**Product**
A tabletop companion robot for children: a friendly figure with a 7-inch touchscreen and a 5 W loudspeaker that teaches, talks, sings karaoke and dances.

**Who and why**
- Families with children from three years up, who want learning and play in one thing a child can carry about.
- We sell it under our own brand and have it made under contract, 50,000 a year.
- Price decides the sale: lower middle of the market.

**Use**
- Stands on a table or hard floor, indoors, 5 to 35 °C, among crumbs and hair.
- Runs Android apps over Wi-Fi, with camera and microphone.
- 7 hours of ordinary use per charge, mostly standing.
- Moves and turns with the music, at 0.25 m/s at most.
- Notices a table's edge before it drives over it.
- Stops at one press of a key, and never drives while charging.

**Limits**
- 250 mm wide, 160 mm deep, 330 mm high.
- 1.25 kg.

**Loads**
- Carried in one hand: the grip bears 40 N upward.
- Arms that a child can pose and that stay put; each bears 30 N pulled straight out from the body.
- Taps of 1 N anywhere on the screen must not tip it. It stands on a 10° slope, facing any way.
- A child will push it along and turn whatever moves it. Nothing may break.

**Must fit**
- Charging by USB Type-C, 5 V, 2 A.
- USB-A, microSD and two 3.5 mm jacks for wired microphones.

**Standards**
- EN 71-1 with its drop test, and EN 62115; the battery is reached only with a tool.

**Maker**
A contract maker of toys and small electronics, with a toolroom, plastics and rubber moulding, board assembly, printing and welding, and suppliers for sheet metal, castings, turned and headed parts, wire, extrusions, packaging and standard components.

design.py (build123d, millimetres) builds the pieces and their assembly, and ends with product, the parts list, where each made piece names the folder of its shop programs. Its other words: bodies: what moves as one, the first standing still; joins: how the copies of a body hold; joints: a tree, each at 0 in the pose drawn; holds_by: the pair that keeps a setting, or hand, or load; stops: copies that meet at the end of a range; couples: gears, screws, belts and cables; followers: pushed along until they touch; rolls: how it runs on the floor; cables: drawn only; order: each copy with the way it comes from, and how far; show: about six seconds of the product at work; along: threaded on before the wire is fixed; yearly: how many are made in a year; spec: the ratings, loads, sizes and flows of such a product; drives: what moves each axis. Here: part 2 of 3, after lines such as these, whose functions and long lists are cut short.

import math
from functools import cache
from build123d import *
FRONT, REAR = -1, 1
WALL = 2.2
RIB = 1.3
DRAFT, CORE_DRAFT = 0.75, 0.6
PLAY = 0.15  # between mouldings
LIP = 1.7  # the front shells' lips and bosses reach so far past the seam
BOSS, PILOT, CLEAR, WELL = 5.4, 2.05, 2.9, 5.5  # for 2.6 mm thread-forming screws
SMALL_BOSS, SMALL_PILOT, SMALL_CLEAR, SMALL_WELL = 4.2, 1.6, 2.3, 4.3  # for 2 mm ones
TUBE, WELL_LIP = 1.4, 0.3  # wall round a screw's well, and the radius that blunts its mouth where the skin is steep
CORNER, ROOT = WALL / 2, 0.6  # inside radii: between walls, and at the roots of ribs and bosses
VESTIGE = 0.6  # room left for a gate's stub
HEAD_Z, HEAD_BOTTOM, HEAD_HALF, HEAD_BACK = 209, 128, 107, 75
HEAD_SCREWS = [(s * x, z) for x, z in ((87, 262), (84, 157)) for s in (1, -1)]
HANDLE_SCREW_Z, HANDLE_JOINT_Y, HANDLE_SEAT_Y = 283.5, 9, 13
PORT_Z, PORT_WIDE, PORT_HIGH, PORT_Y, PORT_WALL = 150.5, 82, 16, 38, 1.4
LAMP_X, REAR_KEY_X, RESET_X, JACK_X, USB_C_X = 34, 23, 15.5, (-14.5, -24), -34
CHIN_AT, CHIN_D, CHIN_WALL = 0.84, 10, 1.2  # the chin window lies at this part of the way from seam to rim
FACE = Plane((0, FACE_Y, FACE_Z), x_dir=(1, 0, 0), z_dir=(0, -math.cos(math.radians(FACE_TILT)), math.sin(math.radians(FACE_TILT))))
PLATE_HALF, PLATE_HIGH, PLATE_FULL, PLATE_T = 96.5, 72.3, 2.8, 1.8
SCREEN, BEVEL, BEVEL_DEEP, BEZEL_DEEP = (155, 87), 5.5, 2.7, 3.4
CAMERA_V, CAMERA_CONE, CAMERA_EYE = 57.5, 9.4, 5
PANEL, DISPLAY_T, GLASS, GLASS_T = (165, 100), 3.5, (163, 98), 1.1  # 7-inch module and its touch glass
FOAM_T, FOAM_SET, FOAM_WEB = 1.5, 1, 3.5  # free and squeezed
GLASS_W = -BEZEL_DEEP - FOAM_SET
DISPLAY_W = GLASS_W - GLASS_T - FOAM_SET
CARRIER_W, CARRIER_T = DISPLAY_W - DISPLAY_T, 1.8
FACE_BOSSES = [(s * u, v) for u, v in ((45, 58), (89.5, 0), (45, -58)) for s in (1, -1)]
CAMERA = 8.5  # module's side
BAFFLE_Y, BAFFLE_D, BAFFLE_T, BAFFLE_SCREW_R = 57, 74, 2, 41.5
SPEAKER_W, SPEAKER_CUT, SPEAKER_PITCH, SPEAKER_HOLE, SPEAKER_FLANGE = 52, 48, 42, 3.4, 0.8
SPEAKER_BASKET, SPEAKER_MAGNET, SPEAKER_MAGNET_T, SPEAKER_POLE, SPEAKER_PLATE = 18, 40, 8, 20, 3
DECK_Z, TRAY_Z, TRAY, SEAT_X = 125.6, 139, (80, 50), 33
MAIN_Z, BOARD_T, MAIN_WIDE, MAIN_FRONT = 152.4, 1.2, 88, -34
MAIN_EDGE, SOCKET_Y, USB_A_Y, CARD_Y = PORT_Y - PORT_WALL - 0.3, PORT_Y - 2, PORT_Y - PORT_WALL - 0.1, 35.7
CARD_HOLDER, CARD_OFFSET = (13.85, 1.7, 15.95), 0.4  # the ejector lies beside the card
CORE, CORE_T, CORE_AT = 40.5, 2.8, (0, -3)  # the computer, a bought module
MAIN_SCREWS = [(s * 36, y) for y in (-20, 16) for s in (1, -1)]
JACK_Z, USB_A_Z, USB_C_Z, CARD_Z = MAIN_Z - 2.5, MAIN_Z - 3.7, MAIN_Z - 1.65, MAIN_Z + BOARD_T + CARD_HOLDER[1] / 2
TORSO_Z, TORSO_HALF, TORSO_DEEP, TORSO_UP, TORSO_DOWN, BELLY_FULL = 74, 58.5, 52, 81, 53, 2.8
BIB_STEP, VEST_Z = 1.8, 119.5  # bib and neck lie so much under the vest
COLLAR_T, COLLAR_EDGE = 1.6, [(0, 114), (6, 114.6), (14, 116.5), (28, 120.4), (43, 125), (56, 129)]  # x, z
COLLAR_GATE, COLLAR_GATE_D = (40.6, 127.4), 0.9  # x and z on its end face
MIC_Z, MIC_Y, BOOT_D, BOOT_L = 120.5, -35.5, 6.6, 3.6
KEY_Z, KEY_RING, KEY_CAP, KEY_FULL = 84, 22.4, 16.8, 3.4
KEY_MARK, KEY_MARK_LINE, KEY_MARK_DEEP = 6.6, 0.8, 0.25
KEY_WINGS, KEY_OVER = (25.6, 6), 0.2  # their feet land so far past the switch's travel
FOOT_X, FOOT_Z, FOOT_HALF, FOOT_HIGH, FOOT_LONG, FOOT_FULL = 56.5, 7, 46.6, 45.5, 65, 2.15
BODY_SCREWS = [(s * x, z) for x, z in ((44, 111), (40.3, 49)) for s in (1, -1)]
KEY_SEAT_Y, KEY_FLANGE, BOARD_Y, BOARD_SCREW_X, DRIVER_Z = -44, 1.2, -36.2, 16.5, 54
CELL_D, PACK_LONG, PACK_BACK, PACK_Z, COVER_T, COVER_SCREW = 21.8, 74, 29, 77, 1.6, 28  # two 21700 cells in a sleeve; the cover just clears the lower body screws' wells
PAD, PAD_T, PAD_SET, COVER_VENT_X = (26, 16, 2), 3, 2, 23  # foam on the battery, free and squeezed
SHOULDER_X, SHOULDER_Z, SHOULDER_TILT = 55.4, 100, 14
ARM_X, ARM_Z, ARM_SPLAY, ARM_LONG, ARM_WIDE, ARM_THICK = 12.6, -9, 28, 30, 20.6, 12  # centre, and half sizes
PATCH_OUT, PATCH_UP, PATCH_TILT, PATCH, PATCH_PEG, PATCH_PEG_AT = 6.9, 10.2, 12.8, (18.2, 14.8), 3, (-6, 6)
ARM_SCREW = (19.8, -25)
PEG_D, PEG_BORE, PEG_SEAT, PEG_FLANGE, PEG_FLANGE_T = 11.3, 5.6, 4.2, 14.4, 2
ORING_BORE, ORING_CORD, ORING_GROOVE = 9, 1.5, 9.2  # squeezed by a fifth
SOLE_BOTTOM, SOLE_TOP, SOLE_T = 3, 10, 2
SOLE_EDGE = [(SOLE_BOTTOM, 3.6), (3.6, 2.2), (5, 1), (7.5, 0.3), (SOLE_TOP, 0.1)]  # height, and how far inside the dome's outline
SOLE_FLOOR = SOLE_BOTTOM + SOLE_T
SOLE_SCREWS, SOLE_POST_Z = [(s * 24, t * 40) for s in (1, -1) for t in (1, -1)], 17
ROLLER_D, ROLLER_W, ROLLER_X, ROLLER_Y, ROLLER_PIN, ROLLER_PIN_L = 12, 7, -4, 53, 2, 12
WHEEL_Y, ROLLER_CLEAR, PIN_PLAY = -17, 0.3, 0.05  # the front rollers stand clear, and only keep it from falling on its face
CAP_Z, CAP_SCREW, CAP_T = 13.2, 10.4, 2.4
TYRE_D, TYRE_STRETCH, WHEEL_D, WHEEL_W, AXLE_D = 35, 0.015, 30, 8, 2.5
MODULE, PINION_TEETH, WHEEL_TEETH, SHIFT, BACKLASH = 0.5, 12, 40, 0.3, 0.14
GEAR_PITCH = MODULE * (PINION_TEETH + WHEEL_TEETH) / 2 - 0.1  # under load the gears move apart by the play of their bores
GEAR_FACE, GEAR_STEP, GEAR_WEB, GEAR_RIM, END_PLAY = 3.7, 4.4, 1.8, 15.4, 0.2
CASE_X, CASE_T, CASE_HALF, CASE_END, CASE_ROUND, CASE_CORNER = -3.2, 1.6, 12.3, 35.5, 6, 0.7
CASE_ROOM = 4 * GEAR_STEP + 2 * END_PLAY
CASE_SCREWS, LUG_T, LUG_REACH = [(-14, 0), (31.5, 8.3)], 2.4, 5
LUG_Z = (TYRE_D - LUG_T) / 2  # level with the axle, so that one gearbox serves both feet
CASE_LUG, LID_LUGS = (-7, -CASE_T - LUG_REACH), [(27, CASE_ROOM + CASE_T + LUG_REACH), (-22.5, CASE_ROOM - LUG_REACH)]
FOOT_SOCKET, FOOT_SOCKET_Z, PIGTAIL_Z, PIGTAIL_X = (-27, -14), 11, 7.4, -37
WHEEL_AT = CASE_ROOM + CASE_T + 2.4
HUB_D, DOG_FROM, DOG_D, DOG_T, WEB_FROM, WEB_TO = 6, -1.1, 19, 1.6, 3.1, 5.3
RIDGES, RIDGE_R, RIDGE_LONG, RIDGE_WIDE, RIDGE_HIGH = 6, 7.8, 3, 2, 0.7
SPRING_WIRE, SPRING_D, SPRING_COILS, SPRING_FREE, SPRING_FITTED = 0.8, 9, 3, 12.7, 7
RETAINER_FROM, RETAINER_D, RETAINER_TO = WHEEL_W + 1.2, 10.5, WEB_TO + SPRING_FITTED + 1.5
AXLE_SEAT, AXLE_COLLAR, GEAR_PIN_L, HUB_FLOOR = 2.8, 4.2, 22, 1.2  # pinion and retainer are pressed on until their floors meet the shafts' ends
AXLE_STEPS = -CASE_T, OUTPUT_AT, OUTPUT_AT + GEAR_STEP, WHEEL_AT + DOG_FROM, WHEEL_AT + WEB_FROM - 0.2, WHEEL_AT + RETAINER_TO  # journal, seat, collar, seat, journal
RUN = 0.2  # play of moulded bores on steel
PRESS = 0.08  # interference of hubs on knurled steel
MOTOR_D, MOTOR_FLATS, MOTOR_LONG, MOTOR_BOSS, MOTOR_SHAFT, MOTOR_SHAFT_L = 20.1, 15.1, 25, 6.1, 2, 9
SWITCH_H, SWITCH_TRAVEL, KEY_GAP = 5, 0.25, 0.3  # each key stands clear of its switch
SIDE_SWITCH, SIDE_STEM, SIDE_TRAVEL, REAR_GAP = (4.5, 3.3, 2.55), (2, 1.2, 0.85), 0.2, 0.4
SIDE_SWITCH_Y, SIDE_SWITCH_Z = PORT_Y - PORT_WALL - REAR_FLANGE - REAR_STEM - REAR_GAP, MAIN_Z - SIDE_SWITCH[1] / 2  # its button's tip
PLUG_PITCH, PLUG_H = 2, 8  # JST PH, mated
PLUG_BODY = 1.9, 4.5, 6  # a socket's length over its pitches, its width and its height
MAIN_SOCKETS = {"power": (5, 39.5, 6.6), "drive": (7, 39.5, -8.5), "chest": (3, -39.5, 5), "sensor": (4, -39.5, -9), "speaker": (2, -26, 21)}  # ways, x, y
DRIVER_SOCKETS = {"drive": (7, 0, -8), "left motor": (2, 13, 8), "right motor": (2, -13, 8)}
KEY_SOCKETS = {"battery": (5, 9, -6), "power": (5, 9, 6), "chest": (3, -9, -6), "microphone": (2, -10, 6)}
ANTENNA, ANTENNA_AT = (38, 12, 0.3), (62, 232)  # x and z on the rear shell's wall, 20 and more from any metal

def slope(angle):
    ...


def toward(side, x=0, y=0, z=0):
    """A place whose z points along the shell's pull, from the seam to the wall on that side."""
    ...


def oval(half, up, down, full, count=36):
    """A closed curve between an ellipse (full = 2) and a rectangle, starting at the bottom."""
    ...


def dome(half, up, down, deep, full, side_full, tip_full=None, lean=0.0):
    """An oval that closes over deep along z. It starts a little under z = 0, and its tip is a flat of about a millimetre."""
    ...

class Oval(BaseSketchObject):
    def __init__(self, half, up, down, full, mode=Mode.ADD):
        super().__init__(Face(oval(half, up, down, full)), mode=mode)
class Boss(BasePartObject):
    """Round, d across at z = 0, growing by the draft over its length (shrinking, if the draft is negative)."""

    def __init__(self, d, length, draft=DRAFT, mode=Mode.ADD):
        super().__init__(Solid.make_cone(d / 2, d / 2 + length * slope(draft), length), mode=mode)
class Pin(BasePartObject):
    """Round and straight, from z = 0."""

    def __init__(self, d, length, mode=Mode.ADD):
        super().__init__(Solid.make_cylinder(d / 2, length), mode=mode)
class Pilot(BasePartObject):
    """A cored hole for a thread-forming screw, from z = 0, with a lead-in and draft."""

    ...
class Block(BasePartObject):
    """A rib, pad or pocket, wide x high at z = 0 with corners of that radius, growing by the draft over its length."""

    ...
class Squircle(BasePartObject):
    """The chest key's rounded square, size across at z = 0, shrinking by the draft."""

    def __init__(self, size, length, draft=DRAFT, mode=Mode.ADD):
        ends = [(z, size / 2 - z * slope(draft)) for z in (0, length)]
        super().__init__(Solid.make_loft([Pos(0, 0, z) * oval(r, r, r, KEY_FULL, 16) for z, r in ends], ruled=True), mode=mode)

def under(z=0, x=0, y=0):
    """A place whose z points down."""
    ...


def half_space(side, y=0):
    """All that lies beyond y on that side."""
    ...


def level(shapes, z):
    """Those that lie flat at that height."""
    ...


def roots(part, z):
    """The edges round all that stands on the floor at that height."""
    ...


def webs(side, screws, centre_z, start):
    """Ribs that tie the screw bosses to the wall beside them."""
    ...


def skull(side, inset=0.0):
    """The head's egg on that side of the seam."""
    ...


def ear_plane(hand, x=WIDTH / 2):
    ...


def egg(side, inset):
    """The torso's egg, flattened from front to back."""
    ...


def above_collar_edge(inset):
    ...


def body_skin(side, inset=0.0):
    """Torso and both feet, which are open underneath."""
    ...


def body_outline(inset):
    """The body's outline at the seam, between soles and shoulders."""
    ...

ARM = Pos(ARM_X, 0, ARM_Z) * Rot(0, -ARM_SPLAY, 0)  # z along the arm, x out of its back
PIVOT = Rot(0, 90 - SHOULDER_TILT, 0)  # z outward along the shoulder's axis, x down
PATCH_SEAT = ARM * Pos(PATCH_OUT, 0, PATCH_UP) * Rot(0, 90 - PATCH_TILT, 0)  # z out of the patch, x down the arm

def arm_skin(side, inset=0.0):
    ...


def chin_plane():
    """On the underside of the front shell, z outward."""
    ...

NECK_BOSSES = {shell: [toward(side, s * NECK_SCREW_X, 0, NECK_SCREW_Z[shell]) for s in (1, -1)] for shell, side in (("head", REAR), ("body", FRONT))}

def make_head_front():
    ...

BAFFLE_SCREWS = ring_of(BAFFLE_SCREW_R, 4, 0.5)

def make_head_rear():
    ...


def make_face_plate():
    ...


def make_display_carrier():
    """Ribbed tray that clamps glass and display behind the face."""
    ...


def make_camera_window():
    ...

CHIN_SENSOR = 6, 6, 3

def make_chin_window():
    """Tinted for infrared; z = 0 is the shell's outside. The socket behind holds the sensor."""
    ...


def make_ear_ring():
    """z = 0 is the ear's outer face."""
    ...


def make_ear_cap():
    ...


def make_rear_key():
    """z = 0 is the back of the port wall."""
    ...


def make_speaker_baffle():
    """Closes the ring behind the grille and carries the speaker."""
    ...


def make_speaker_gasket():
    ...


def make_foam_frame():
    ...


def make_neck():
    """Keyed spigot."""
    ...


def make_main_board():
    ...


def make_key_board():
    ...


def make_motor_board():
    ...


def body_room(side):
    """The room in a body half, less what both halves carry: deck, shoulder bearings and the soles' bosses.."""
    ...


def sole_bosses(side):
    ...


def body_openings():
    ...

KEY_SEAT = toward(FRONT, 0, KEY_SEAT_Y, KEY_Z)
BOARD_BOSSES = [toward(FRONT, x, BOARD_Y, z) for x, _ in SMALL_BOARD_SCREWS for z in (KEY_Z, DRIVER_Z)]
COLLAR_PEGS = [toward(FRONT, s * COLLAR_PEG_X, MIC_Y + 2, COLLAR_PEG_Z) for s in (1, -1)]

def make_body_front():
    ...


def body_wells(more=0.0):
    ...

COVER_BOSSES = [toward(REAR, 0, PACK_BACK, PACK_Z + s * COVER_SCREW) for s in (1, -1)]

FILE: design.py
@cache
def make_body_rear():
    with BuildPart() as room:
        add(body_room(REAR))
        with Locations(*[toward(REAR, s * PACK_LONG / 3, PACK_BACK, PACK_Z) for s in (1, -1)]):
            Block(RIB, CELL_D + 12, 22, mode=Mode.SUBTRACT)  # the battery lies against these
        fillet(room.edges(Select.NEW), ROOT)
        with Locations(*[toward(REAR, x, LIP, z) for x, z in BODY_SCREWS]):
            Boss(WELL + 2 * TUBE, 40, CORE_DRAFT, mode=Mode.SUBTRACT)
        add(webs(REAR, BODY_SCREWS[:2], TORSO_Z + 20, LIP + 0.5), mode=Mode.SUBTRACT)
        with Locations(*COVER_BOSSES):
            Boss(BOSS, 22, mode=Mode.SUBTRACT)
    with BuildPart() as shell:
        add(body_skin(REAR) & half_space(REAR))
        add(room.part, mode=Mode.SUBTRACT)
        extrude(body_outline(WALL / 2 - 0.1), amount=-LIP, mode=Mode.SUBTRACT)
        add([skull(REAR, -PLAY), body_openings(), body_wells()], mode=Mode.SUBTRACT)
        with Locations(*[toward(REAR, x, 0, z) for x, z in BODY_SCREWS]):
            Pin(CLEAR, LIP + WALL + 1, mode=Mode.SUBTRACT)
        with Locations(*COVER_BOSSES, *sole_bosses(REAR)):
            Pilot(PILOT, 15)
        with Locations(toward(REAR, COLLAR_GATE[0], 0, COLLAR_GATE[1])):
            Boss(COLLAR_GATE_D + 2 * PLAY, VESTIGE, -DRAFT, mode=Mode.SUBTRACT)  # takes the stub of the collar's gate
    return shell.part


@cache
def make_collar():
    with BuildPart() as pegs:
        with Locations(*COLLAR_PEGS):
            Pin(2.2, 10)
        add(egg(FRONT, BIB_STEP + COLLAR_T / 2), mode=Mode.INTERSECT)
    with BuildPart() as collar:
        add(egg(FRONT, BIB_STEP) & above_collar_edge(-PLAY))
        add(half_space(FRONT, -0.1), mode=Mode.INTERSECT)
        add([egg(FRONT, BIB_STEP + COLLAR_T - 0.04)], mode=Mode.SUBTRACT)
        add(skull(FRONT, -PLAY), mode=Mode.SUBTRACT)
        add(pegs.part)
        with BuildSketch(toward(FRONT, 0, MIC_Y, MIC_Z)):
            SlotOverall(3, 1.7)  # the microphone listens here
        extrude(amount=10, mode=Mode.SUBTRACT)
    return collar.part


@cache
def make_key_ring():
    """z = 0 is its seat in the body; four legs reach the key board, which traps it."""
    with BuildPart() as ring:
        Squircle(KEY_RING + 0.15, 8)
        add(KEY_SEAT.inverse() * egg(FRONT, BIB_STEP - 0.3), mode=Mode.INTERSECT)
        with Locations((0, 0, -KEY_FLANGE)):
            Squircle(KEY_RING + 4, KEY_FLANGE, 0)
            Squircle(KEY_CAP + 0.6, 10, mode=Mode.SUBTRACT)
        with Locations(under(-KEY_FLANGE)):
            with GridLocations(19.4, 19.4, 2, 2):
                Boss(2.4, BOARD_Y - KEY_SEAT_Y - KEY_FLANGE, -DRAFT)
    return ring.part


@cache
def make_chest_key():
    back, flange = BOARD_Y - SWITCH_H - KEY_GAP - KEY_SEAT_Y, -2 * KEY_FLANGE  # of its stem, and of its flange
    reach = BOARD_Y - KEY_SEAT_Y + flange - KEY_GAP - SWITCH_TRAVEL - KEY_OVER
    with BuildPart() as mark:  # the power symbol, sunk in its face
        with BuildSketch():
            Circle(KEY_MARK / 2)
            Circle(KEY_MARK / 2 - KEY_MARK_LINE, mode=Mode.SUBTRACT)
            with Locations((0, KEY_MARK / 3)):
                Rectangle(3.4 * KEY_MARK_LINE, KEY_MARK / 2, mode=Mode.SUBTRACT)
                SlotOverall(0.6 * KEY_MARK, KEY_MARK_LINE, rotation=90)
        extrude(amount=9)
        add(KEY_SEAT.inverse() * egg(FRONT, BIB_STEP - 0.2 + KEY_MARK_DEEP), mode=Mode.SUBTRACT)
    with BuildPart() as key:
        with Locations((0, 0, -KEY_FLANGE)):
            Squircle(KEY_CAP + 0.2, 9)
        add(KEY_SEAT.inverse() * egg(FRONT, BIB_STEP - 0.2), mode=Mode.INTERSECT)
        add(mark.part, mode=Mode.SUBTRACT)
        with Locations((0, 0, flange)):
            Squircle(KEY_CAP + 2.8, KEY_FLANGE, 0)
            Block(*KEY_WINGS, KEY_FLANGE, draft=0)
            Squircle(KEY_CAP - 2.6, 6, mode=Mode.SUBTRACT)
        with Locations((0, 0, -back)):
            Boss(3, back + 4)
        for s in (1, -1):  # a hard push goes through these feet into the board beside its screws, not through the switch
            with Locations(under(flange, s * (KEY_WINGS[0] - RIB) / 2)):
                Block(RIB, KEY_WINGS[1], reach, draft=-DRAFT)
            with Locations(under(flange, s * (KEY_WINGS[0] + KEY_CAP - 3) / 4)):
                Block((KEY_WINGS[0] - KEY_CAP) / 2, RIB, 3, draft=-DRAFT)
    return key.part


MIC_D, MIC_H = 4, 1.5


@cache
def make_microphone_boot():
    """z = 0 is its front, against the wall.."""
    with BuildPart() as boot:
        Pin(BOOT_D, BOOT_L)
        chamfer(boot.edges().group_by(Axis.Z)[0], 0.3)
        Hole(0.8)
        with Locations((0, 0, 1.2)):
            Pin(MIC_D - 0.35, BOOT_L, mode=Mode.SUBTRACT)
    return boot.part


@cache
def make_battery_cover():
    """z = 0 lies on its bosses.."""
    wide, high, deep = PACK_LONG + 1.3, 2 * CELL_D + 0.8, CELL_D + PAD_SET
    with BuildPart() as cover:
        Block(wide + 2 * COVER_T, high + 2 * COVER_T, deep + COVER_T, 1.2 + COVER_T, draft=-DRAFT)
        fillet(cover.edges().group_by(Axis.Z)[-1], 1.5 * COVER_T)
        with BuildSketch():
            SlotOverall(2 * COVER_SCREW + 8, 9, rotation=90)
            with Locations((0, COVER_SCREW), (0, -COVER_SCREW)):
                Circle(CLEAR / 2, mode=Mode.SUBTRACT)
        extrude(amount=2)
        Block(wide, high, deep, 1.2, draft=-DRAFT, mode=Mode.SUBTRACT)
        fillet(level(cover.edges(), deep), COVER_T / 2)
        with Locations((COVER_VENT_X, 0, deep), (-COVER_VENT_X, 0, deep)):
            Block(16, 14, COVER_T, 3, draft=0, mode=Mode.SUBTRACT)  # air, and the way out for the leads
    return cover.part


@cache
def make_battery_pad():
    with BuildPart() as pad:
        Block(*PAD[:2], PAD_T, PAD[2], draft=0)
    return pad.part


# ---------------------------------------------------------------- arms

def arm_outline(inset):
    """The hand's outline at the seam, for the lip."""
    with BuildSketch(Plane(ARM * Rot(90, 0, 0))) as outline:
        Oval(ARM_THICK - inset, ARM_LONG - inset, ARM_LONG - inset, 2)
        with Locations((0, -11 - inset)):
            Rectangle(4 * ARM_THICK, ARM_LONG, align=(Align.CENTER, Align.MAX), mode=Mode.INTERSECT)
    return outline.sketch


def arm_peg():
    """The shoulder's journal with its O-ring groove and flange.."""
    r, groove, neck = PEG_D / 2, ORING_GROOVE / 2, -PEG_SEAT - 0.2
    with BuildPart() as peg:
        with BuildSketch(Plane.XZ):
            Polygon((0, 1), (r, 1), (r, -1.1), (groove, -1.2), (groove, -3.2), (r, -3.3), (r, neck), (PEG_FLANGE / 2, neck - 0.05),
                    (PEG_FLANGE / 2, neck - PEG_FLANGE_T + 0.1), (0, neck - PEG_FLANGE_T), align=None)
        revolve(axis=Axis.Z)
    return PIVOT * peg.part


@cache
def arm_half(side):
    screw = toward(side, ARM_SCREW[0], LIP, ARM_SCREW[1])
    with BuildPart() as room:
        add(arm_skin(side, WALL))
        with Locations(screw):
            Boss(SMALL_BOSS if side == FRONT else SMALL_WELL + 2 * TUBE, ARM_WIDE, mode=Mode.SUBTRACT)
    with BuildPart() as half:
        add([arm_skin(side) & half_space(side), arm_peg() & half_space(side)])
        if side == FRONT:
            extrude(arm_outline(WALL / 2 + 0.05), amount=-LIP)
        add(room.part, mode=Mode.SUBTRACT)
        if side == FRONT:
            with Locations(screw):
                Pilot(SMALL_PILOT, 12)
        else:
            extrude(arm_outline(WALL / 2 - 0.1), amount=-LIP, mode=Mode.SUBTRACT)
            with Locations(screw):
                Pin(SMALL_CLEAR, 3, mode=Mode.SUBTRACT)
            with Locations(screw * Pos(0, 0, 2)):
                Boss(SMALL_WELL, ARM_WIDE, CORE_DRAFT, mode=Mode.SUBTRACT)
        with Locations(PIVOT * Pos(0, 0, -PEG_SEAT - 3)):
            Pin(PEG_BORE, PEG_SEAT + 3 + WALL + 0.5, mode=Mode.SUBTRACT)
        with Locations(*[PATCH_SEAT * Pos(x, 0, -WALL - 0.5) for x in PATCH_PEG_AT]):
            Pin(PATCH_PEG + 0.1, WALL + 1, mode=Mode.SUBTRACT)
    return half.part


def make_left_arm_front():
    return arm_half(FRONT)


def make_left_arm_rear():
    return arm_half(REAR)


def make_right_arm_front():
    with BuildPart() as half:
        add(mirror(arm_half(FRONT), about=Plane.YZ, mode=Mode.PRIVATE))
    return half.part


def make_right_arm_rear():
    with BuildPart() as half:
        add(mirror(arm_half(REAR), about=Plane.YZ, mode=Mode.PRIVATE))
    return half.part


def patch_crown(inset):
    """The arm's back, seen from the patch's seat."""
    return PATCH_SEAT.inverse() * ARM * Rot(0, 90, 0) * Rot(0, 0, 90) * dome(ARM_WIDE - inset, ARM_LONG - inset, ARM_LONG - inset, ARM_THICK - inset, 2, 2)


@cache
def make_shoulder_patch():
    with BuildPart() as relief:  # two chevrons over a shield
        with BuildSketch():
            Polygon((3, -5), (8.5, 0), (3, 5), align=None)
            for x in (-9, -4):
                Polygon((x, 0), (x + 2.5, -7), (x + 4.2, -7), (x + 1.7, 0), (x + 4.2, 7), (x + 2.5, 7), align=None)
        extrude(amount=8, dir=(0, 0, 1))
        add(patch_crown(0.35), mode=Mode.SUBTRACT)
    with BuildPart() as patch:
        with BuildSketch():
            Ellipse(*PATCH)
        extrude(amount=8)
        add(patch_crown(1.8), mode=Mode.SUBTRACT)
        with Locations(*[(x, 0, -WALL - 0.6) for x in PATCH_PEG_AT]):
            Pin(PATCH_PEG, WALL + 8)
        add(patch_crown(0), mode=Mode.INTERSECT)
        add(relief.part, mode=Mode.SUBTRACT)
    return patch.part


# ---------------------------------------------------------------- soles and drives

MOTOR_AT, BEARING_D, PIN_BOSS = 2 * GEAR_PITCH, AXLE_D + 2.6, CASE_T + 1.4
MOTOR_SEAT = Pos(MOTOR_AT, 0, -CASE_T) * Rot(0, 0, 90)
ROLLER_SEATS = [(ROLLER_Y, 0), (-ROLLER_Y, ROLLER_CLEAR)]  # y, and height over the table
CAP_SCREWS = [(ROLLER_X + s * CAP_SCREW, y, CAP_Z + lift) for y, lift in ROLLER_SEATS for s in (1, -1)]
LUG_SCREWS = [(CASE_X + z, WHEEL_Y + x, LUG_Z) for x, z in (CASE_LUG, *LID_LUGS)]


def sole_blank(rows, ruled=True):
    return Solid.make_loft([Pos(0, 0, z) * oval(FOOT_HALF - inset, FOOT_LONG - inset, FOOT_LONG - inset, FOOT_FULL) for z, inset in rows], ruled=ruled)


@cache
def make_left_sole():
    with BuildPart() as room:
        add(sole_blank([(SOLE_FLOOR, WALL + 1.8), (SOLE_TOP + 2, WALL + 1.55)]))
        split(bisect_by=Plane.XZ)
        fillet(level(room.edges(), SOLE_FLOOR).filter_by(GeomType.BSPLINE), CORNER)
        mirror(about=Plane.XZ)
    with BuildPart() as sole:
        add(sole_blank(SOLE_EDGE, ruled=False))
        add(sole_blank([(SOLE_TOP, WALL + 0.3), (SOLE_TOP + 1.5, WALL + 0.5)]))  # lip
        add(room.part, mode=Mode.SUBTRACT)
        with Locations(*[under(SOLE_POST_Z, x, y) for x, y in SOLE_SCREWS]):
            Boss(WELL + 2 * TUBE, SOLE_POST_Z - SOLE_FLOOR)
            Pin(CLEAR, WALL, mode=Mode.SUBTRACT)
            with Locations((0, 0, WALL)):
                Boss(WELL, SOLE_POST_Z, mode=Mode.SUBTRACT)
        for x, y, top in (*CAP_SCREWS, *LUG_SCREWS):
            with Locations(under(top, x, y)):
                Boss(SMALL_BOSS, top - SOLE_FLOOR)
                Pilot(SMALL_PILOT, top - SOLE_FLOOR)
        with Locations(*[(CASE_X - CASE_T - MOTOR_LONG - 2.1, WHEEL_Y + MOTOR_AT + s * 5.2, SOLE_FLOOR) for s in (1, -1)]):
            Block(4, 1.7, TYRE_D / 2 - SOLE_FLOOR + 1, draft=-DRAFT)  # these keep the motor in its sleeve
        long, wide = 2 * PLUG_PITCH + PLUG_BODY[0], PLUG_BODY[1]
        with Locations(under(FOOT_SOCKET_Z + 4, *FOOT_SOCKET)):  # holds the motor's socket upright; its wires leave by the slot
            Block(wide + 2 * RIB, long + 2 * RIB, FOOT_SOCKET_Z + 4 - SOLE_FLOOR)
            Block(wide, long, 4, draft=-CORE_DRAFT, mode=Mode.SUBTRACT)
            Block(2 * wide, 3.8, FOOT_SOCKET_Z + 4 - SOLE_FLOOR, draft=-DRAFT, mode=Mode.SUBTRACT)
        fillet(roots(sole.part, SOLE_FLOOR), ROOT)
        with Locations((ROLLER_X, -ROLLER_Y, SOLE_FLOOR)):
            Block(ROLLER_PIN_L + 3, 4, ROLLER_CLEAR, draft=0)  # under the front roller's pin
        with BuildSketch():
            with Locations((CASE_X + WHEEL_AT + WHEEL_W / 2, WHEEL_Y)):
                RectangleRounded(WHEEL_W + 3, 28, 1.5)
            with Locations((ROLLER_X, ROLLER_Y), (ROLLER_X, -ROLLER_Y)):
                RectangleRounded(ROLLER_W + 1, ROLLER_D + 1.6, 1)
        extrude(amount=SOLE_FLOOR + ROLLER_CLEAR, mode=Mode.SUBTRACT)
    return sole.part


def make_right_sole():
    with BuildPart() as sole:
        add(mirror(make_left_sole(), about=Plane.YZ, mode=Mode.PRIVATE))
    return sole.part


@cache
def make_roller():
    with BuildPart() as roller:
        with BuildSketch(Plane.XZ):
            with BuildLine():
                r, w, bore = ROLLER_D / 2, ROLLER_W / 2, (ROLLER_PIN + RUN) / 2
                ThreePointArc((r - 0.7, -w), (r, 0), (r - 0.7, w))  # a barrel, which skids when the robot turns
                Polyline((r - 0.7, w), (r - 2, w), (r - 2.1, 1), (bore + 1.2, 1), (bore + 1.1, w), (bore, w), (bore, -w),
                         (bore + 1.1, -w), (bore + 1.2, -1), (r - 2.1, -1), (r - 2, -w), (r - 0.7, -w))
            make_face()
        revolve(axis=Axis.Z)
    return roller.part


@cache
def make_roller_cap():
    """z = 0 lies on the sole's bosses; its two cheeks straddle the roller's pin."""
    reach = CAP_Z - SOLE_FLOOR - 0.1
    with BuildPart() as cap:
        with BuildSketch():
            SlotOverall(2 * CAP_SCREW + 6, 7)
            with Locations((CAP_SCREW, 0), (-CAP_SCREW, 0)):
                Circle(SMALL_CLEAR / 2, mode=Mode.SUBTRACT)
        extrude(amount=CAP_T)
        with Locations(*[under(0, s * (ROLLER_W / 2 + 1.95)) for s in (1, -1)]):
            Block(3.4, 6, reach, 0.5, draft=-DRAFT)
        with Locations(under(ROLLER_D / 2 + ROLLER_PIN / 2 + PIN_PLAY - CAP_Z)):
            Block(ROLLER_PIN_L + 0.2, ROLLER_PIN + 0.15, 3, mode=Mode.SUBTRACT)
    return cap.part


def teeth(count, shift, turn=0.0):
    """Involute teeth at 20 degrees, one of them on x before the turn."""
    pitch = MODULE * count / 2
    base, tip, root = pitch * math.cos(math.radians(20)), pitch + MODULE * (1 + shift), pitch - MODULE * (1.35 - shift)
    half = (math.pi * MODULE / 2 + 2 * shift * MODULE * slope(20) - BACKLASH / 2) / (2 * pitch) + slope(20) - math.radians(20)

    def flank(k, way, r):
        roll = math.acos(min(base / r, 1))
        angle = math.tau * k / count + math.radians(turn) + way * (half - math.tan(roll) + roll)
        return r * math.cos(angle), r * math.sin(angle)

    with BuildSketch() as outline:
        with BuildLine():
            for k in range(count):
                ThreePointArc(flank(k, -1, root), flank(k, -1, pitch), flank(k, -1, tip))
                Line(flank(k, -1, tip), flank(k, 1, tip))
                ThreePointArc(flank(k, 1, tip), flank(k, 1, pitch), flank(k, 1, root))
                Line(flank(k, 1, root), flank(k + 1, -1, root))
        make_face()
    return outline.sketch


def pinion_teeth():
    return teeth(PINION_TEETH, SHIFT, 180 / PINION_TEETH)


def bore(d, length):
    """A moulded bore with a lead-in at its lower mouth."""
    return Solid.make_cylinder(d / 2, length) + Solid.make_cone(d / 2 + 0.3, d / 2, 0.3)


PINION_FACE, PINION_BORE = GEAR_FACE + 2, MOTOR_SHAFT_L - CASE_T - END_PLAY


@cache
def make_motor_pinion():
    with BuildPart() as pinion:
        extrude(pinion_teeth(), amount=PINION_FACE)
        with Locations((0, 0, PINION_FACE)):
            Boss(MOTOR_SHAFT + 2.4, PINION_BORE + 1 - PINION_FACE, -DRAFT)
        add(bore(MOTOR_SHAFT - PRESS, PINION_BORE), mode=Mode.SUBTRACT)
    return pinion.part


@cache
def gear_wheel():
    """Cored out inside its rim."""
    with BuildPart() as wheel:
        extrude(teeth(WHEEL_TEETH, -SHIFT), amount=GEAR_FACE)
        with Locations((0, 0, GEAR_WEB)):
            Boss(GEAR_RIM, GEAR_FACE, mode=Mode.SUBTRACT)
    return wheel.part


@cache
def make_compound_gear():
    with BuildPart() as gear:
        add(gear_wheel())
        extrude(pinion_teeth(), amount=2 * GEAR_STEP - PLAY)
        add(bore(AXLE_D + RUN, 2 * GEAR_STEP), mode=Mode.SUBTRACT)
    return gear.part


@cache
def make_output_gear():
    with BuildPart() as gear:
        add(gear_wheel())
        Boss(HUB_D, GEAR_STEP, -DRAFT)
        with Locations(under(GEAR_STEP)):
            add(bore(AXLE_SEAT - PRESS, GEAR_STEP), mode=Mode.SUBTRACT)
    return gear.part


def axle_profile():
    """Radius and z, from the end in the case to the end under the retainer."""
    start, gear, collar, dog, wheel, end = AXLE_STEPS
    r, seat, rim, edge, cone = AXLE_D / 2, AXLE_SEAT / 2, AXLE_COLLAR / 2, 0.3, 0.4
    return [(0, start), (r - edge, start), (r, start + edge), (r, gear), (seat, gear + cone), (seat, collar), (rim - 0.2, collar), (rim, collar + 0.2),
            (rim, dog - 0.2), (rim - 0.2, dog), (seat, dog), (seat, wheel - cone), (r, wheel), (r, end - edge), (r - edge, end), (0, end)]


@cache
def make_axle():
    """Output gear and clutch dog slip over its ends, and are pressed on their own knurls up to the collar, which runs in the lid."""
    with BuildPart() as axle:
        with BuildSketch(Plane.XZ):
            Polygon(*axle_profile(), align=None)
        revolve(axis=Axis.Z)
    return axle.part


def case_wall(inset, start, length, draft):
    with BuildPart() as wall:
        with Locations(((CASE_END - CASE_HALF) / 2, 0, start)):
            Block(CASE_END + CASE_HALF - 2 * inset, 2 * (CASE_HALF - inset), length, CASE_ROUND - inset, draft=draft)
    return wall.part


def foot_lug(x, z, root):
    """A forked lug that a screw holds on the sole."""
    way = math.copysign(1, z - root)
    with BuildPart() as lug:
        with Locations(Pos(x, 0, z + way * 2.5) * Rot(90 + 90 * way, 0, 0)):
            Block(7, LUG_T, abs(z - root) + 2.5, draft=0.5)
        with BuildSketch(Plane.XZ):
            with Locations((x, z + way * 3)):
                SlotOverall(6 + SMALL_CLEAR, SMALL_CLEAR, rotation=90)
        extrude(amount=10, both=True, mode=Mode.SUBTRACT)
    return lug.part


def motor_section(more):
    with BuildSketch() as section:
        Circle(MOTOR_D / 2 + more)
        Rectangle(2 * MOTOR_D, MOTOR_FLATS + 2 * more, mode=Mode.INTERSECT)
    return section.sketch

@cache
def make_gearbox_case():
    """z = 0 is its floor inside; the motor sits in a sleeve behind."""
    with BuildPart() as room:
        add(case_wall(RIB, 0, CASE_ROOM, DRAFT))
        Boss(4.7, GEAR_STEP + END_PLAY - PLAY, -DRAFT, mode=Mode.SUBTRACT)  # the second gear runs on this
        fillet(level(room.edges(), 0), CASE_CORNER)
        with Locations(under(CASE_ROOM, *CASE_SCREWS[1])):
            Boss(SMALL_BOSS + 1, CASE_ROOM, mode=Mode.SUBTRACT)
    with BuildPart() as seat:
        extrude(MOTOR_SEAT * under(-10) * motor_section(0.18), amount=-10, taper=DRAFT)
        fillet(seat.edges().group_by(Axis.Z)[-1], CASE_CORNER)
    with BuildPart() as case:
        add(case_wall(0, -CASE_T, CASE_T + CASE_ROOM, DRAFT))
        fillet(case.edges().group_by(Axis.Z)[0], CASE_CORNER + RIB)
        with Locations((CASE_SCREWS[0][0] + 1, 0, -CASE_T)):
            Block(SMALL_BOSS + 2, SMALL_BOSS, CASE_T + CASE_ROOM, 1.8)
        extrude(MOTOR_SEAT * under(CASE_T) * motor_section(RIB + 0.32), amount=10 + CASE_T, taper=DRAFT)
        add([room.part, seat.part], mode=Mode.SUBTRACT)
        with Locations(*[under(CASE_ROOM, x, y) for x, y in CASE_SCREWS]):
            Pilot(SMALL_PILOT, 10)
        with Locations(under(0, GEAR_PITCH)):
            Pin(BEARING_D, PIN_BOSS)
            Pin(AXLE_D + 0.1, (GEAR_PIN_L - CASE_ROOM) / 2 + 0.1, mode=Mode.SUBTRACT)
        with Locations((0, 0, -CASE_T)):
            Pin(AXLE_D + RUN, CASE_ROOM, mode=Mode.SUBTRACT)
        with Locations((MOTOR_AT, 0, -CASE_T)):
            Pin(MOTOR_BOSS + 0.1, CASE_T, mode=Mode.SUBTRACT)
        add(foot_lug(*CASE_LUG, -CASE_T))
    return case.part


@cache
def make_gearbox_lid():
    """In the case's coordinates."""
    top = CASE_ROOM + CASE_T
    with BuildPart() as lid:
        add(case_wall(-0.2, CASE_ROOM, CASE_T, 0))
        with Locations((CASE_SCREWS[0][0] + 1, 0, CASE_ROOM)):
            Block(SMALL_BOSS + 2.4, SMALL_BOSS + 0.4, CASE_T, 2, draft=0)
        with Locations((LID_LUGS[1][0] + 2, 0, CASE_ROOM)):
            Block(12.4, 8, CASE_T, 1, draft=0)  # reaches past the case to the second lug
        with Locations(*[under(CASE_ROOM, x, s * (CASE_HALF - RIB - 0.5)) for x, s in ((6.5, 1), (6.5, -1), (24, -1), (24, 1))]):
            Block(4, 1.2, 1.5, draft=-3)  # tongues that find the case
        with Locations((GEAR_PITCH, 0, CASE_ROOM)):
            Pin(BEARING_D, PIN_BOSS)
            Pin(AXLE_D + 0.1, (GEAR_PIN_L - CASE_ROOM) / 2 + 0.1, mode=Mode.SUBTRACT)
        with Locations((0, 0, CASE_ROOM)):
            Pin(AXLE_COLLAR + 2.8, CASE_T + 1)
            add(bore(AXLE_COLLAR + RUN, CASE_T + 1), mode=Mode.SUBTRACT)
        with Locations(*[(x, y, CASE_ROOM) for x, y in CASE_SCREWS]):
            Pin(SMALL_CLEAR, CASE_T, mode=Mode.SUBTRACT)
        add([foot_lug(*lug, root) for lug, root in zip(LID_LUGS, (top, CASE_ROOM))])
    return lid.part


@cache
def make_wheel():
    """z = 0 is the rim's inner face; a bead keeps the tyre on. It is loose on the axle, and is driven by the grooves in its web."""
    r, mid, hub = WHEEL_D / 2, WHEEL_W / 2, HUB_D / 2
    with BuildPart() as wheel:
        with BuildSketch(Plane.XZ):
            Polygon((0, WEB_FROM), (r - 1.6, WEB_FROM), (r - 1.5, 0), (r - 0.05, 0), (r, mid - 1), (r + 0.6, mid - 0.5),
                    (r + 0.6, mid + 0.5), (r, mid + 1), (r - 0.05, WHEEL_W), (r - 1.5, WHEEL_W), (r - 1.6, WEB_TO), (hub + 0.1, WEB_TO), (hub, WHEEL_W), (0, WHEEL_W), align=None)
        revolve(axis=Axis.Z)
        with Locations((0, 0, WEB_FROM)):
            add(bore(AXLE_D + RUN, WHEEL_W), mode=Mode.SUBTRACT)
            with PolarLocations(RIDGE_R, 2 * RIDGES):
                Block(RIDGE_LONG + 0.5, RIDGE_WIDE + 0.1, RIDGE_HIGH + 0.1, draft=-45, mode=Mode.SUBTRACT)
    return wheel.part


@cache
def make_clutch_dog():
    """In the wheel's coordinates. Its ridges' flanks slope at 45 degrees, so the wheel lifts over them when it is forced."""
    with BuildPart() as dog:
        with Locations(under(WEB_FROM)):
            Pin(DOG_D, DOG_T)
            Boss(HUB_D, WEB_FROM - DOG_FROM, -DRAFT)
        with Locations((0, 0, WEB_FROM)):
            with PolarLocations(RIDGE_R, RIDGES):
                Block(RIDGE_LONG, RIDGE_WIDE, RIDGE_HIGH, draft=-45)
        with Locations((0, 0, DOG_FROM)):
            add(bore(AXLE_SEAT - PRESS, WEB_FROM - DOG_FROM), mode=Mode.SUBTRACT)
    return dog.part


@cache
def make_clutch_spring():
    with BuildPart() as spring:
        Pin(SPRING_D, SPRING_FITTED)
        Hole(SPRING_D / 2 - SPRING_WIRE)
    return spring.part


@cache
def make_spring_retainer():
    """In the wheel's coordinates; it caps the axle's end."""
    with BuildPart() as retainer:
        with Locations(under(RETAINER_TO)):
            Pin(RETAINER_D, RETAINER_TO - WEB_TO - SPRING_FITTED)
            Boss(HUB_D, RETAINER_TO - RETAINER_FROM, -DRAFT)
        with Locations((0, 0, RETAINER_TO)):
            Boss(HUB_D, HUB_FLOOR, -DRAFT)
        with Locations((0, 0, RETAINER_FROM)):
            add(bore(AXLE_D - PRESS, RETAINER_TO - RETAINER_FROM), mode=Mode.SUBTRACT)
    return retainer.part


@cache
def make_tyre():
    # Drawn as moulded: stretched on the wheel, its tread stands 0.2 further out
    r, mid = WHEEL_D / 2 * (1 - TYRE_STRETCH), WHEEL_W / 2
    with BuildPart() as tyre:
        with BuildSketch(Plane.XZ):
            with BuildLine():
                ThreePointArc((TYRE_D / 2 - 0.5, 0), (TYRE_D / 2, mid), (TYRE_D / 2 - 0.5, WHEEL_W))
                Polyline((TYRE_D / 2 - 0.5, WHEEL_W), (r, WHEEL_W), (r, mid + 1.1), (r + 0.6, mid + 0.6), (r + 0.6, mid - 0.6), (r, mid - 1.1), (r, 0), (TYRE_D / 2 - 0.5, 0))
            make_face()
        revolve(axis=Axis.Z)
    return tyre.part


# ---------------------------------------------------------------- bought parts

def tapping_screw(d, length):
    """Pan head with a cross recess, for plastics."""
    with BuildPart() as screw:
        with BuildSketch(Plane.XZ):
            Polygon((0, -length), (0.1 * d, -length), (d / 2, 0.8 * d - length), (d / 2, 0), (0.95 * d, 0), (0.95 * d, 0.48 * d), (0.64 * d, 0.83 * d), (0, 0.83 * d), align=None)
        revolve(axis=Axis.Z)
        with Locations((0, 0, 0.35 * d)):
            Block(0.9 * d, 0.2 * d, d, draft=0, mode=Mode.SUBTRACT)
            Block(0.2 * d, 0.9 * d, d, draft=0, mode=Mode.SUBTRACT)
    return screw.part


def dowel_pin(d, length):
    with BuildPart() as pin:
        Pin(d, length)
        chamfer(pin.edges().filter_by(GeomType.CIRCLE), d / 10)
    return pin.part


def make_o_ring():
    with BuildPart() as ring:
        Torus((ORING_BORE + ORING_CORD) / 2, ORING_CORD / 2)
    return ring.part


def make_touch_glass():
    with BuildPart() as glass:
        Block(*GLASS, GLASS_T, 1, draft=0)
    return glass.part


def make_display_tray():
    with BuildPart() as tray:
        Block(*PANEL, DISPLAY_T, 1, draft=0)
        with Locations((0, 0, DISPLAY_T - 1.5)):
            Block(SCREEN[0] + 1, SCREEN[1] + 1, 1.5, draft=0, mode=Mode.SUBTRACT)
    return tray.part


def make_display_screen():
    with BuildPart() as screen:
        with Locations((0, 0, DISPLAY_T - 1.5)):
            Block(SCREEN[0] + 1, SCREEN[1] + 1, 1.5, draft=0)
    return screen.part


def make_camera():
    with BuildPart() as camera:
        Block(CAMERA, CAMERA, 4.6, draft=0)
        Pin(6.5, 6.2)
        with Locations((0, 0, 5.6)):
            Boss(1.6, 0.6, 55, mode=Mode.SUBTRACT)
    return camera.part


def make_chin_sensor():
    with BuildPart() as sensor:
        Block(*CHIN_SENSOR, 0.5, draft=0)
        with GridLocations(2.8, 0, 2, 1):
            Pin(2, 0.4, mode=Mode.SUBTRACT)  # emitter and receiver
    return sensor.part


@cache
def antenna_seat():
    """On the rear shell's inner wall, z outward and x upright."""
    point, normal = max(skull(REAR, WALL).find_intersection_points(Axis((ANTENNA_AT[0], 0, ANTENNA_AT[1]), (0, 1, 0))), key=lambda hit: hit[0].Y)
    normal *= math.copysign(1, normal.Y)
    return Plane(point, x_dir=Vector(0, 0, 1) - normal * normal.Z, z_dir=normal).location


def make_antenna():
    """As it lies on the wall."""
    with BuildPart() as antenna:
        with Locations((0, 0, -6)):
            Block(*ANTENNA[:2], 7, 1, draft=0)
        add(antenna_seat().inverse() * skull(REAR, WALL), mode=Mode.INTERSECT)
        add(Pos(0, 0, -ANTENNA[2]) * antenna_seat().inverse() * skull(REAR, WALL), mode=Mode.SUBTRACT)
    return antenna.part


def make_core_module():
    """A small board with castellated edges, under its shield can."""
    with BuildPart() as module:
        Block(CORE, CORE, 1, draft=0)
        Block(CORE - 2, CORE - 2, CORE_T, 1, draft=0)
    return module.part


def make_battery():
    """Two 21700 cells and their protection board in one sleeve; z = 0 is its back."""
    with BuildPart() as pack:
        with BuildSketch(Plane.YZ):
            with Locations((0, CELL_D / 2)):
                SlotOverall(2 * CELL_D, CELL_D)
        extrude(amount=PACK_LONG / 2, both=True)
        fillet(pack.faces().filter_by(Axis.X).edges(), 1)
    return pack.part


def make_speaker_frame():
    mouth, floor = SPEAKER_CUT / 2 - 1.5, SPEAKER_CUT / 2 - 2
    with BuildPart() as frame:
        with BuildSketch(Plane.XZ):  # sheet, pressed to a bowl
            Polygon((0, -SPEAKER_BASKET), (floor, -SPEAKER_BASKET), (mouth + 0.9, 0), (mouth + 0.9, SPEAKER_FLANGE), (mouth, SPEAKER_FLANGE),
                    (floor - 0.9, SPEAKER_FLANGE - SPEAKER_BASKET), (0, SPEAKER_FLANGE - SPEAKER_BASKET), align=None)
        revolve(axis=Axis.Z)
        with PolarLocations(floor, 4):
            with Locations((0, 0, -SPEAKER_BASKET / 2)):
                Box(12, 20, SPEAKER_BASKET / 2, mode=Mode.SUBTRACT)  # windows behind the cone
        with BuildSketch():
            with BuildSketch(mode=Mode.PRIVATE) as rounds:
                Circle(SPEAKER_W / 2)
                with GridLocations(SPEAKER_PITCH, SPEAKER_PITCH, 2, 2):
                    Circle(SPEAKER_HOLE)
            make_hull(rounds.sketch.edges())
            Circle(mouth, mode=Mode.SUBTRACT)
            with GridLocations(SPEAKER_PITCH, SPEAKER_PITCH, 2, 2):
                Circle(SPEAKER_HOLE / 2, mode=Mode.SUBTRACT)
        extrude(amount=SPEAKER_FLANGE)
        with Locations(under(-SPEAKER_BASKET), under(-SPEAKER_BASKET - SPEAKER_PLATE - SPEAKER_MAGNET_T)):
            Pin(SPEAKER_MAGNET - 2, SPEAKER_PLATE)
        with Locations(under(-SPEAKER_BASKET)):
            Pin(SPEAKER_POLE - 4, SPEAKER_MAGNET_T + 2 * SPEAKER_PLATE)
    return frame.part


def make_speaker_magnet():
    with BuildPart() as magnet:
        with Locations(under(-SPEAKER_BASKET - SPEAKER_PLATE)):
            Pin(SPEAKER_MAGNET, SPEAKER_MAGNET_T)
            Pin(SPEAKER_POLE, SPEAKER_MAGNET_T, mode=Mode.SUBTRACT)
        chamfer(magnet.edges().filter_by(GeomType.CIRCLE), 0.5)
    return magnet.part


def make_speaker_cone():
    mouth, cap, low, roll = SPEAKER_CUT / 2 - 1.5, SPEAKER_POLE / 2 - 1.4, 2.5 - SPEAKER_BASKET, 4
    with BuildPart() as cone:
        with BuildSketch(Plane.XZ):  # edge, roll, cone and dust cap
            with BuildLine():
                for z in (SPEAKER_FLANGE, SPEAKER_FLANGE + 0.4):
                    Line((mouth + 1.5, z), (mouth - 0.5, z))
                    ThreePointArc((mouth - 0.5, z), (mouth - 0.5 - roll / 2, z + 1.4), (mouth - 0.5 - roll, z))
                    Line((mouth - 0.5 - roll, z), (cap, low + z))
                    ThreePointArc((cap, low + z), (cap / 2, low + z + 2.2), (0, low + z + 3))
                Line((mouth + 1.5, SPEAKER_FLANGE), (mouth + 1.5, SPEAKER_FLANGE + 0.4))
                Line((0, low + 3 + SPEAKER_FLANGE), (0, low + 3.4 + SPEAKER_FLANGE))
            make_face()
        revolve(axis=Axis.Z)
        with Locations((0, 0, SPEAKER_FLANGE)):  # the card ring that holds the edge down
            add(Solid.make_cylinder(SPEAKER_W / 2 - 0.5, 1.2) - Solid.make_cylinder(mouth + 0.5, 1.2))
    return cone.part


SPEAKER_TAG = 3, SPEAKER_CUT / 2 - 0.8, -SPEAKER_BASKET - 1.25


def make_speaker_terminals():
    inner = SPEAKER_MAGNET / 2 - 0.9
    with BuildPart() as terminals:
        with Locations(under(-SPEAKER_BASKET, 0, -inner - 1.4)):
            Block(10, 2.8, 1, draft=0)
        with Locations(*[(s * SPEAKER_TAG[0], -(inner + SPEAKER_TAG[1]) / 2, SPEAKER_TAG[2]) for s in (1, -1)]):
            Box(2.4, SPEAKER_TAG[1] - inner, 0.5)
    return terminals.part


MOTOR_TAG, MOTOR_TAG_L, MOTOR_END = 6.6, 3, 5


def make_motor():
    """z = 0 is the can's front."""
    with BuildPart() as motor:
        extrude(motor_section(0), amount=MOTOR_END - MOTOR_LONG)
        fillet(motor.faces().sort_by(Axis.Z)[-1].edges(), 0.9)
        extrude(Pos(0, 0, MOTOR_END - MOTOR_LONG) * motor_section(-0.5), amount=-MOTOR_END)
        Pin(MOTOR_BOSS, CASE_T)
        Cylinder(MOTOR_SHAFT / 2 + 0.02, 5.2, mode=Mode.SUBTRACT)
        with Locations(under(-MOTOR_LONG)):
            Pin(MOTOR_BOSS, 1.5)  # rear bearing
            with GridLocations(2 * MOTOR_TAG, 0, 2, 1):
                Block(0.4, 2, MOTOR_TAG_L, draft=0)
    return motor.part


def make_motor_shaft():
    with BuildPart() as shaft:
        with Locations((0, 0, -2.5)):
            Pin(MOTOR_SHAFT, MOTOR_SHAFT_L + 2.5)
        chamfer(shaft.edges().group_by(Axis.Z)[-1], 0.2)
    return shaft.part


def make_microphone():
    """z = 0 is its front."""
    with BuildPart() as capsule:
        Pin(MIC_D, MIC_H)
        fillet(capsule.edges().filter_by(GeomType.CIRCLE), 0.2)
        with Locations((0.85, 0, MIC_H), (-0.85, 0, MIC_H)):
            Pin(0.9, 0.2)
    return capsule.part


def make_switch():
    with BuildPart() as body:
        Block(6, 6, 3.5, draft=0)
        with GridLocations(0, 4.5, 1, 2):
            Block(9, 0.7, 0.3, draft=0)
        with Locations((0, 0, 2.2)):
            Pin(3.7, 2, mode=Mode.SUBTRACT)
    return body.part


def make_switch_button():
    with BuildPart() as button:
        with Locations((0, 0, 2.7)):
            Pin(3.5, SWITCH_H - 2.7)
        chamfer(button.edges().group_by(Axis.Z)[-1], 0.15)
    return button.part


# Parts at the main board's rear edge: z points out of the head, from SOCKET_Y or near it; the board lies at -y, but at +y for the card holder

def make_side_switch():
    """z = 0 is the button's tip."""
    with BuildPart() as body:
        with Locations(under(-SIDE_STEM[2])):
            Block(*SIDE_SWITCH, draft=0)
            Block(SIDE_STEM[0] + 0.1, SIDE_STEM[1] + 0.1, 1.3, draft=0, mode=Mode.SUBTRACT)
    return body.part


def make_side_button():
    with BuildPart() as button:
        with Locations(under()):
            Block(*SIDE_STEM[:2], SIDE_STEM[2] + 0.9, draft=0)
        chamfer(button.edges().group_by(Axis.Z)[-1], 0.15)
    return button.part


def make_charge_lamp():
    with BuildPart() as lamp:
        with Locations(under()):
            Block(4.5, 2 * (MAIN_Z - JACK_Z), 5, draft=0)
        Pin(3, 2.6)
        fillet(lamp.edges().group_by(Axis.Z)[-1], 1.3)
    return lamp.part


def make_jack_socket():
    with BuildPart() as jack:
        with Locations(under()):
            Block(6.1, 2 * (MAIN_Z - JACK_Z), 11.8, draft=0)
        Pin(5, 2)
        with Locations(under(2)):
            Pin(3.6, 13.8, mode=Mode.SUBTRACT)  # 3.5 mm plug
    return jack.part


def make_usb_a_shell():
    """z = 0 is its mouth, whose flared lips lie behind the wall."""
    with BuildPart() as shell:
        for wide, high, radius, mode in ((13.1, 5.7, 0.5, Mode.ADD), (12.5, 5.1, 0.2, Mode.SUBTRACT)):  # USB Standard-A plug
            with Locations(under(-0.8)):
                Block(wide, high, 12.6, radius, draft=0, mode=mode)
            with Locations((0, 0, -0.8)):
                Block(wide, high, 0.8, radius, draft=40, mode=mode)
        with Locations(*[under(-9.2, s * 6.4, 1 - (MAIN_Z - USB_A_Z)) for s in (1, -1)]):
            Block(0.3, 2, 2.2, draft=0)  # legs
    return shell.part


def make_usb_a_insert():
    with BuildPart() as insert:
        with Locations(under(-9)):
            Block(12.5, 5.1, 4.4, 0.2, draft=0)
        with Locations((0, 1.3, -9)):
            Block(11.1, 1.8, 8.4, draft=0)
    return insert.part


def make_usb_c_socket():
    with BuildPart() as socket:
        with Locations(under(1.7)):
            Block(8.9, 2 * (MAIN_Z - USB_C_Z), 6.8, 1.5, draft=0)
            Block(8.35, 2.6, 6.2, 1.25, draft=0, mode=Mode.SUBTRACT)  # USB Type-C plug
        with Locations((0, 0, -4.5)):
            Block(6.7, 0.7, 4.5, draft=0)
    return socket.part


def make_card_holder():
    """z = 0 is its mouth. A card locks nearly flush with the recess's floor; pushed again, it springs out by 4."""
    with BuildPart() as holder:
        with Locations(under(0, -CARD_OFFSET)):
            Block(*CARD_HOLDER, draft=0)
        with Locations(under()):
            Block(11.2, 1, 14.3, draft=0, mode=Mode.SUBTRACT)  # microSD card
    return holder.part


@cache
def header(ways):
    """JST PH, top entry; z = 0 is the board. The slot keys the plug."""
    with BuildPart() as socket:
        Block(ways * PLUG_PITCH + PLUG_BODY[0], *PLUG_BODY[1:], draft=0)
        with Locations((0, 0, 1.2)):
            Block(ways * PLUG_PITCH + 0.8, 3.4, 5, draft=0, mode=Mode.SUBTRACT)
        with Locations((0, 2, 2.5)):
            Block(1.2, 1, 4, draft=0, mode=Mode.SUBTRACT)
    return socket.part


@cache
def plug(ways):
    with BuildPart() as housing:
        with Locations((0, 0, 1.2)):
            Block(ways * PLUG_PITCH + 0.82, 3.42, PLUG_H - 1.2, draft=0)
        with Locations((0, 0, PLUG_H - 1)):
            Block(ways * PLUG_PITCH + 1.8, 4.5, 1, draft=0)
        with Locations((0, 1.9, 3)):
            Block(1, 0.6, 4, draft=0)
    return housing.part


# ---------------------------------------------------------------- where the copies stand

HANDS = {"left": 1, "right": -1}
ON_FACE = FACE.location
EARS = [ear_plane(hand).location for hand in HANDS.values()]
CHIN = chin_plane().location
BAFFLE = toward(REAR, 0, BAFFLE_Y, HEAD_Z)
SPEAKER = BAFFLE * Pos(0, 0, FOAM_SET) * Rot(0, 0, 180)
MAIN_BOARD, KEY_BOARD_AT, DRIVER_AT = Pos(0, 0, MAIN_Z), toward(FRONT, 0, BOARD_Y + BOARD_T, KEY_Z), toward(REAR, 0, BOARD_Y, DRIVER_Z)
SIDE_SWITCHES = [toward(REAR, x, SIDE_SWITCH_Y, SIDE_SWITCH_Z) for x in (REAR_KEY_X, RESET_X)]
BOOT, PACK = toward(REAR, 0, MIC_Y, MIC_Z), toward(FRONT, 0, PACK_BACK, PACK_Z)
SHOULDERS = [Pos(hand * SHOULDER_X, 0, SHOULDER_Z) for hand in HANDS.values()]
GEARBOXES = [Plane((hand * (FOOT_X + CASE_X), WHEEL_Y, TYRE_D / 2), x_dir=(0, 1, 0), z_dir=(hand, 0, 0)).location for hand in HANDS.values()]  # z along the axle, x to the motor
MOTORS, WHEELS = [box * MOTOR_SEAT for box in GEARBOXES], [box * Pos(0, 0, WHEEL_AT) for box in GEARBOXES]
GEARS = [box * Pos(GEAR_PITCH * (k != 1), 0, END_PLAY + k * GEAR_STEP) for box in GEARBOXES for k in range(3)]
SOCKETS = {
    **{("main", name): (ways, MAIN_BOARD * Pos(x, y, BOARD_T) * Rot(0, 0, 90)) for name, (ways, x, y) in MAIN_SOCKETS.items()},
    **{("motor", name): (ways, DRIVER_AT * Pos(x, y, BOARD_T)) for name, (ways, x, y) in DRIVER_SOCKETS.items()},
    **{("key", name): (ways, KEY_BOARD_AT * under(0, x, y)) for name, (ways, x, y) in KEY_SOCKETS.items()},
}


def sockets(ways):
    return [place for n, place in SOCKETS.values() if n == ways]


def in_feet(*points):
    """Places in the left foot, then in the right one; x runs outward from the foot's middle."""
    return [Pos(hand * (FOOT_X + x), y, z) for hand in HANDS.values() for x, y, z in points]


ROLLERS = [place * Rot(0, 90, 0) for place in in_feet(*[(ROLLER_X, y, ROLLER_D / 2 + lift) for y, lift in ROLLER_SEATS])]
FOOT_SOCKETS = [place * Rot(0, 0, 90) for place in in_feet((*FOOT_SOCKET, FOOT_SOCKET_Z))]


if __name__ == "__main__":
    long_screw, screw, small_screw = tapping_screw(2.6, 10), tapping_screw(2.6, 8), tapping_screw(2, 8)
    assembly = Compound(children=[
        Pos() * make_body_rear(),  # Body rear-1
        Pos() * make_body_front(),  # Body front-1
        *[toward(REAR, x, LIP + WALL, z) * long_screw for x, z in BODY_SCREWS],  # Body screw
        Pos() * make_collar(),  # Collar-1
        BOOT * make_microphone_boot(),  # Microphone boot-1
        BOOT * Pos(0, 0, 1.2) * make_microphone(),  # Microphone-1
        KEY_SEAT * make_key_ring(),  # Key ring-1
        KEY_SEAT * make_chest_key(),  # Chest key-1
        KEY_BOARD_AT * make_key_board(),  # Key board-1
        KEY_BOARD_AT * Pos(0, 0, BOARD_T) * make_switch(),  # Power switch-1
        KEY_BOARD_AT * Pos(0, 0, BOARD_T) * make_switch_button(),  # Power switch button-1
        DRIVER_AT * make_motor_board(),  # Motor board-1
        *[boss * under(-BOARD_T) * small_screw for boss in BOARD_BOSSES],  # Small board screw
        PACK * make_battery(),  # Battery-1
        PACK * make_battery_cover(),  # Battery cover-1
        PACK * Pos(0, 0, CELL_D + PAD_SET - PAD_T) * make_battery_pad(),  # Battery pad-1
        *[boss * under(-2) * screw for boss in COVER_BOSSES],  # Cover screw
        Pos(0, 0, DECK_Z) * make_neck(),  # Neck-1
        *[boss * under(-WALL) * screw for bosses in NECK_BOSSES.values() for boss in bosses],  # Neck screw
        MAIN_BOARD * make_main_board(),  # Main board-1
        MAIN_BOARD * Pos(*CORE_AT, BOARD_T) * make_core_module(),  # Core module-1
        *[MAIN_BOARD * Pos(x, y, BOARD_T) * small_screw for x, y in MAIN_SCREWS],  # Main board screw
        toward(REAR, LAMP_X, SOCKET_Y, JACK_Z) * make_charge_lamp(),  # Charge lamp-1
        *[place * make_side_switch() for place in SIDE_SWITCHES],  # Side switch
        *[place * make_side_button() for place in SIDE_SWITCHES],  # Side switch button
        toward(REAR, 0, USB_A_Y, USB_A_Z) * make_usb_a_shell(),  # USB-A socket-1
        toward(REAR, 0, USB_A_Y, USB_A_Z) * make_usb_a_insert(),  # USB-A insert-1
        toward(REAR, 0, CARD_Y, CARD_Z) * make_card_holder(),  # Card holder-1
        *[toward(REAR, x, SOCKET_Y, JACK_Z) * make_jack_socket() for x in JACK_X],  # Microphone jack
        toward(REAR, USB_C_X, SOCKET_Y, USB_C_Z) * make_usb_c_socket(),  # Charging socket-1
        *[place * header(2) for place in sockets(2)],  # Header 2-way
        *[place * header(3) for place in sockets(3)],  # Header 3-way
        *[place * header(4) for place in sockets(4)],  # Header 4-way
        *[place * header(5) for place in sockets(5)],  # Header 5-way
        *[place * header(7) for place in sockets(7)],  # Header 7-way
        *[place * plug(2) for place in sockets(2)],  # Plug 2-way
        *[place * plug(3) for place in sockets(3)],  # Plug 3-way
        *[place * plug(4) for place in sockets(4)],  # Plug 4-way
        *[place * plug(5) for place in sockets(5)],  # Plug 5-way
        *[place * plug(7) for place in sockets(7)],  # Plug 7-way
        Pos() * make_head_rear(),  # Head rear-1
        Pos() * make_head_front(),  # Head front-1
        *[toward(REAR, x, y, z) * long_screw for x, y, z in [*((x, LIP + WALL, z) for x, z in HEAD_SCREWS), (0, HANDLE_SEAT_Y, HANDLE_SCREW_Z)]],  # Head screw
        toward(REAR, REAR_KEY_X, PORT_Y - PORT_WALL, JACK_Z) * make_rear_key(),  # Rear key-1
        BAFFLE * make_speaker_baffle(),  # Speaker baffle-1
        BAFFLE * Pos(0, 0, (FOAM_SET - FOAM_T) / 2) * make_speaker_gasket(),  # Speaker gasket-1
        SPEAKER * make_speaker_frame(),  # Speaker-1
        SPEAKER * make_speaker_magnet(),  # Speaker magnet-1
        SPEAKER * make_speaker_cone(),  # Speaker cone-1
        SPEAKER * make_speaker_terminals(),  # Speaker terminals-1
        *[SPEAKER * hole * Pos(0, 0, SPEAKER_FLANGE) * screw for hole in GridLocations(SPEAKER_PITCH, SPEAKER_PITCH, 2, 2)],  # Speaker screw
        *[BAFFLE * under(-BAFFLE_T, x, y) * screw for x, y in BAFFLE_SCREWS],  # Baffle screw
        *[ear * make_ear_ring() for ear in EARS],  # Ear ring
        *[ear * make_ear_cap() for ear in EARS],  # Ear cap
        ON_FACE * make_face_plate(),  # Face plate-1
        ON_FACE * Pos(0, CAMERA_V, -PLATE_T) * make_camera_window(),  # Camera window-1
        *[ON_FACE * Pos(0, 0, w + (FOAM_SET - FOAM_T) / 2) * make_foam_frame() for w in (GLASS_W, DISPLAY_W)],  # Foam frame
        ON_FACE * Pos(0, 0, GLASS_W - GLASS_T) * make_touch_glass(),  # Touch glass-1
        ON_FACE * Pos(0, 0, CARRIER_W) * make_display_tray(),  # Display-1
        ON_FACE * Pos(0, 0, CARRIER_W) * make_display_screen(),  # Display screen-1
        ON_FACE * Pos(0, 0, CARRIER_W) * make_display_carrier(),  # Display carrier-1
        *[ON_FACE * under(CARRIER_W - CARRIER_T, u, v) * screw for u, v in FACE_BOSSES],  # Carrier screw
        ON_FACE * Pos(0, CAMERA_V, CARRIER_W) * make_camera(),  # Camera-1
        antenna_seat() * make_antenna(),  # Antenna-1
        CHIN * make_chin_window(),  # Chin window-1
        CHIN * under(-CHIN_WALL) * make_chin_sensor(),  # Chin sensor-1
        SHOULDERS[0] * make_left_arm_front(),  # Left arm front-1
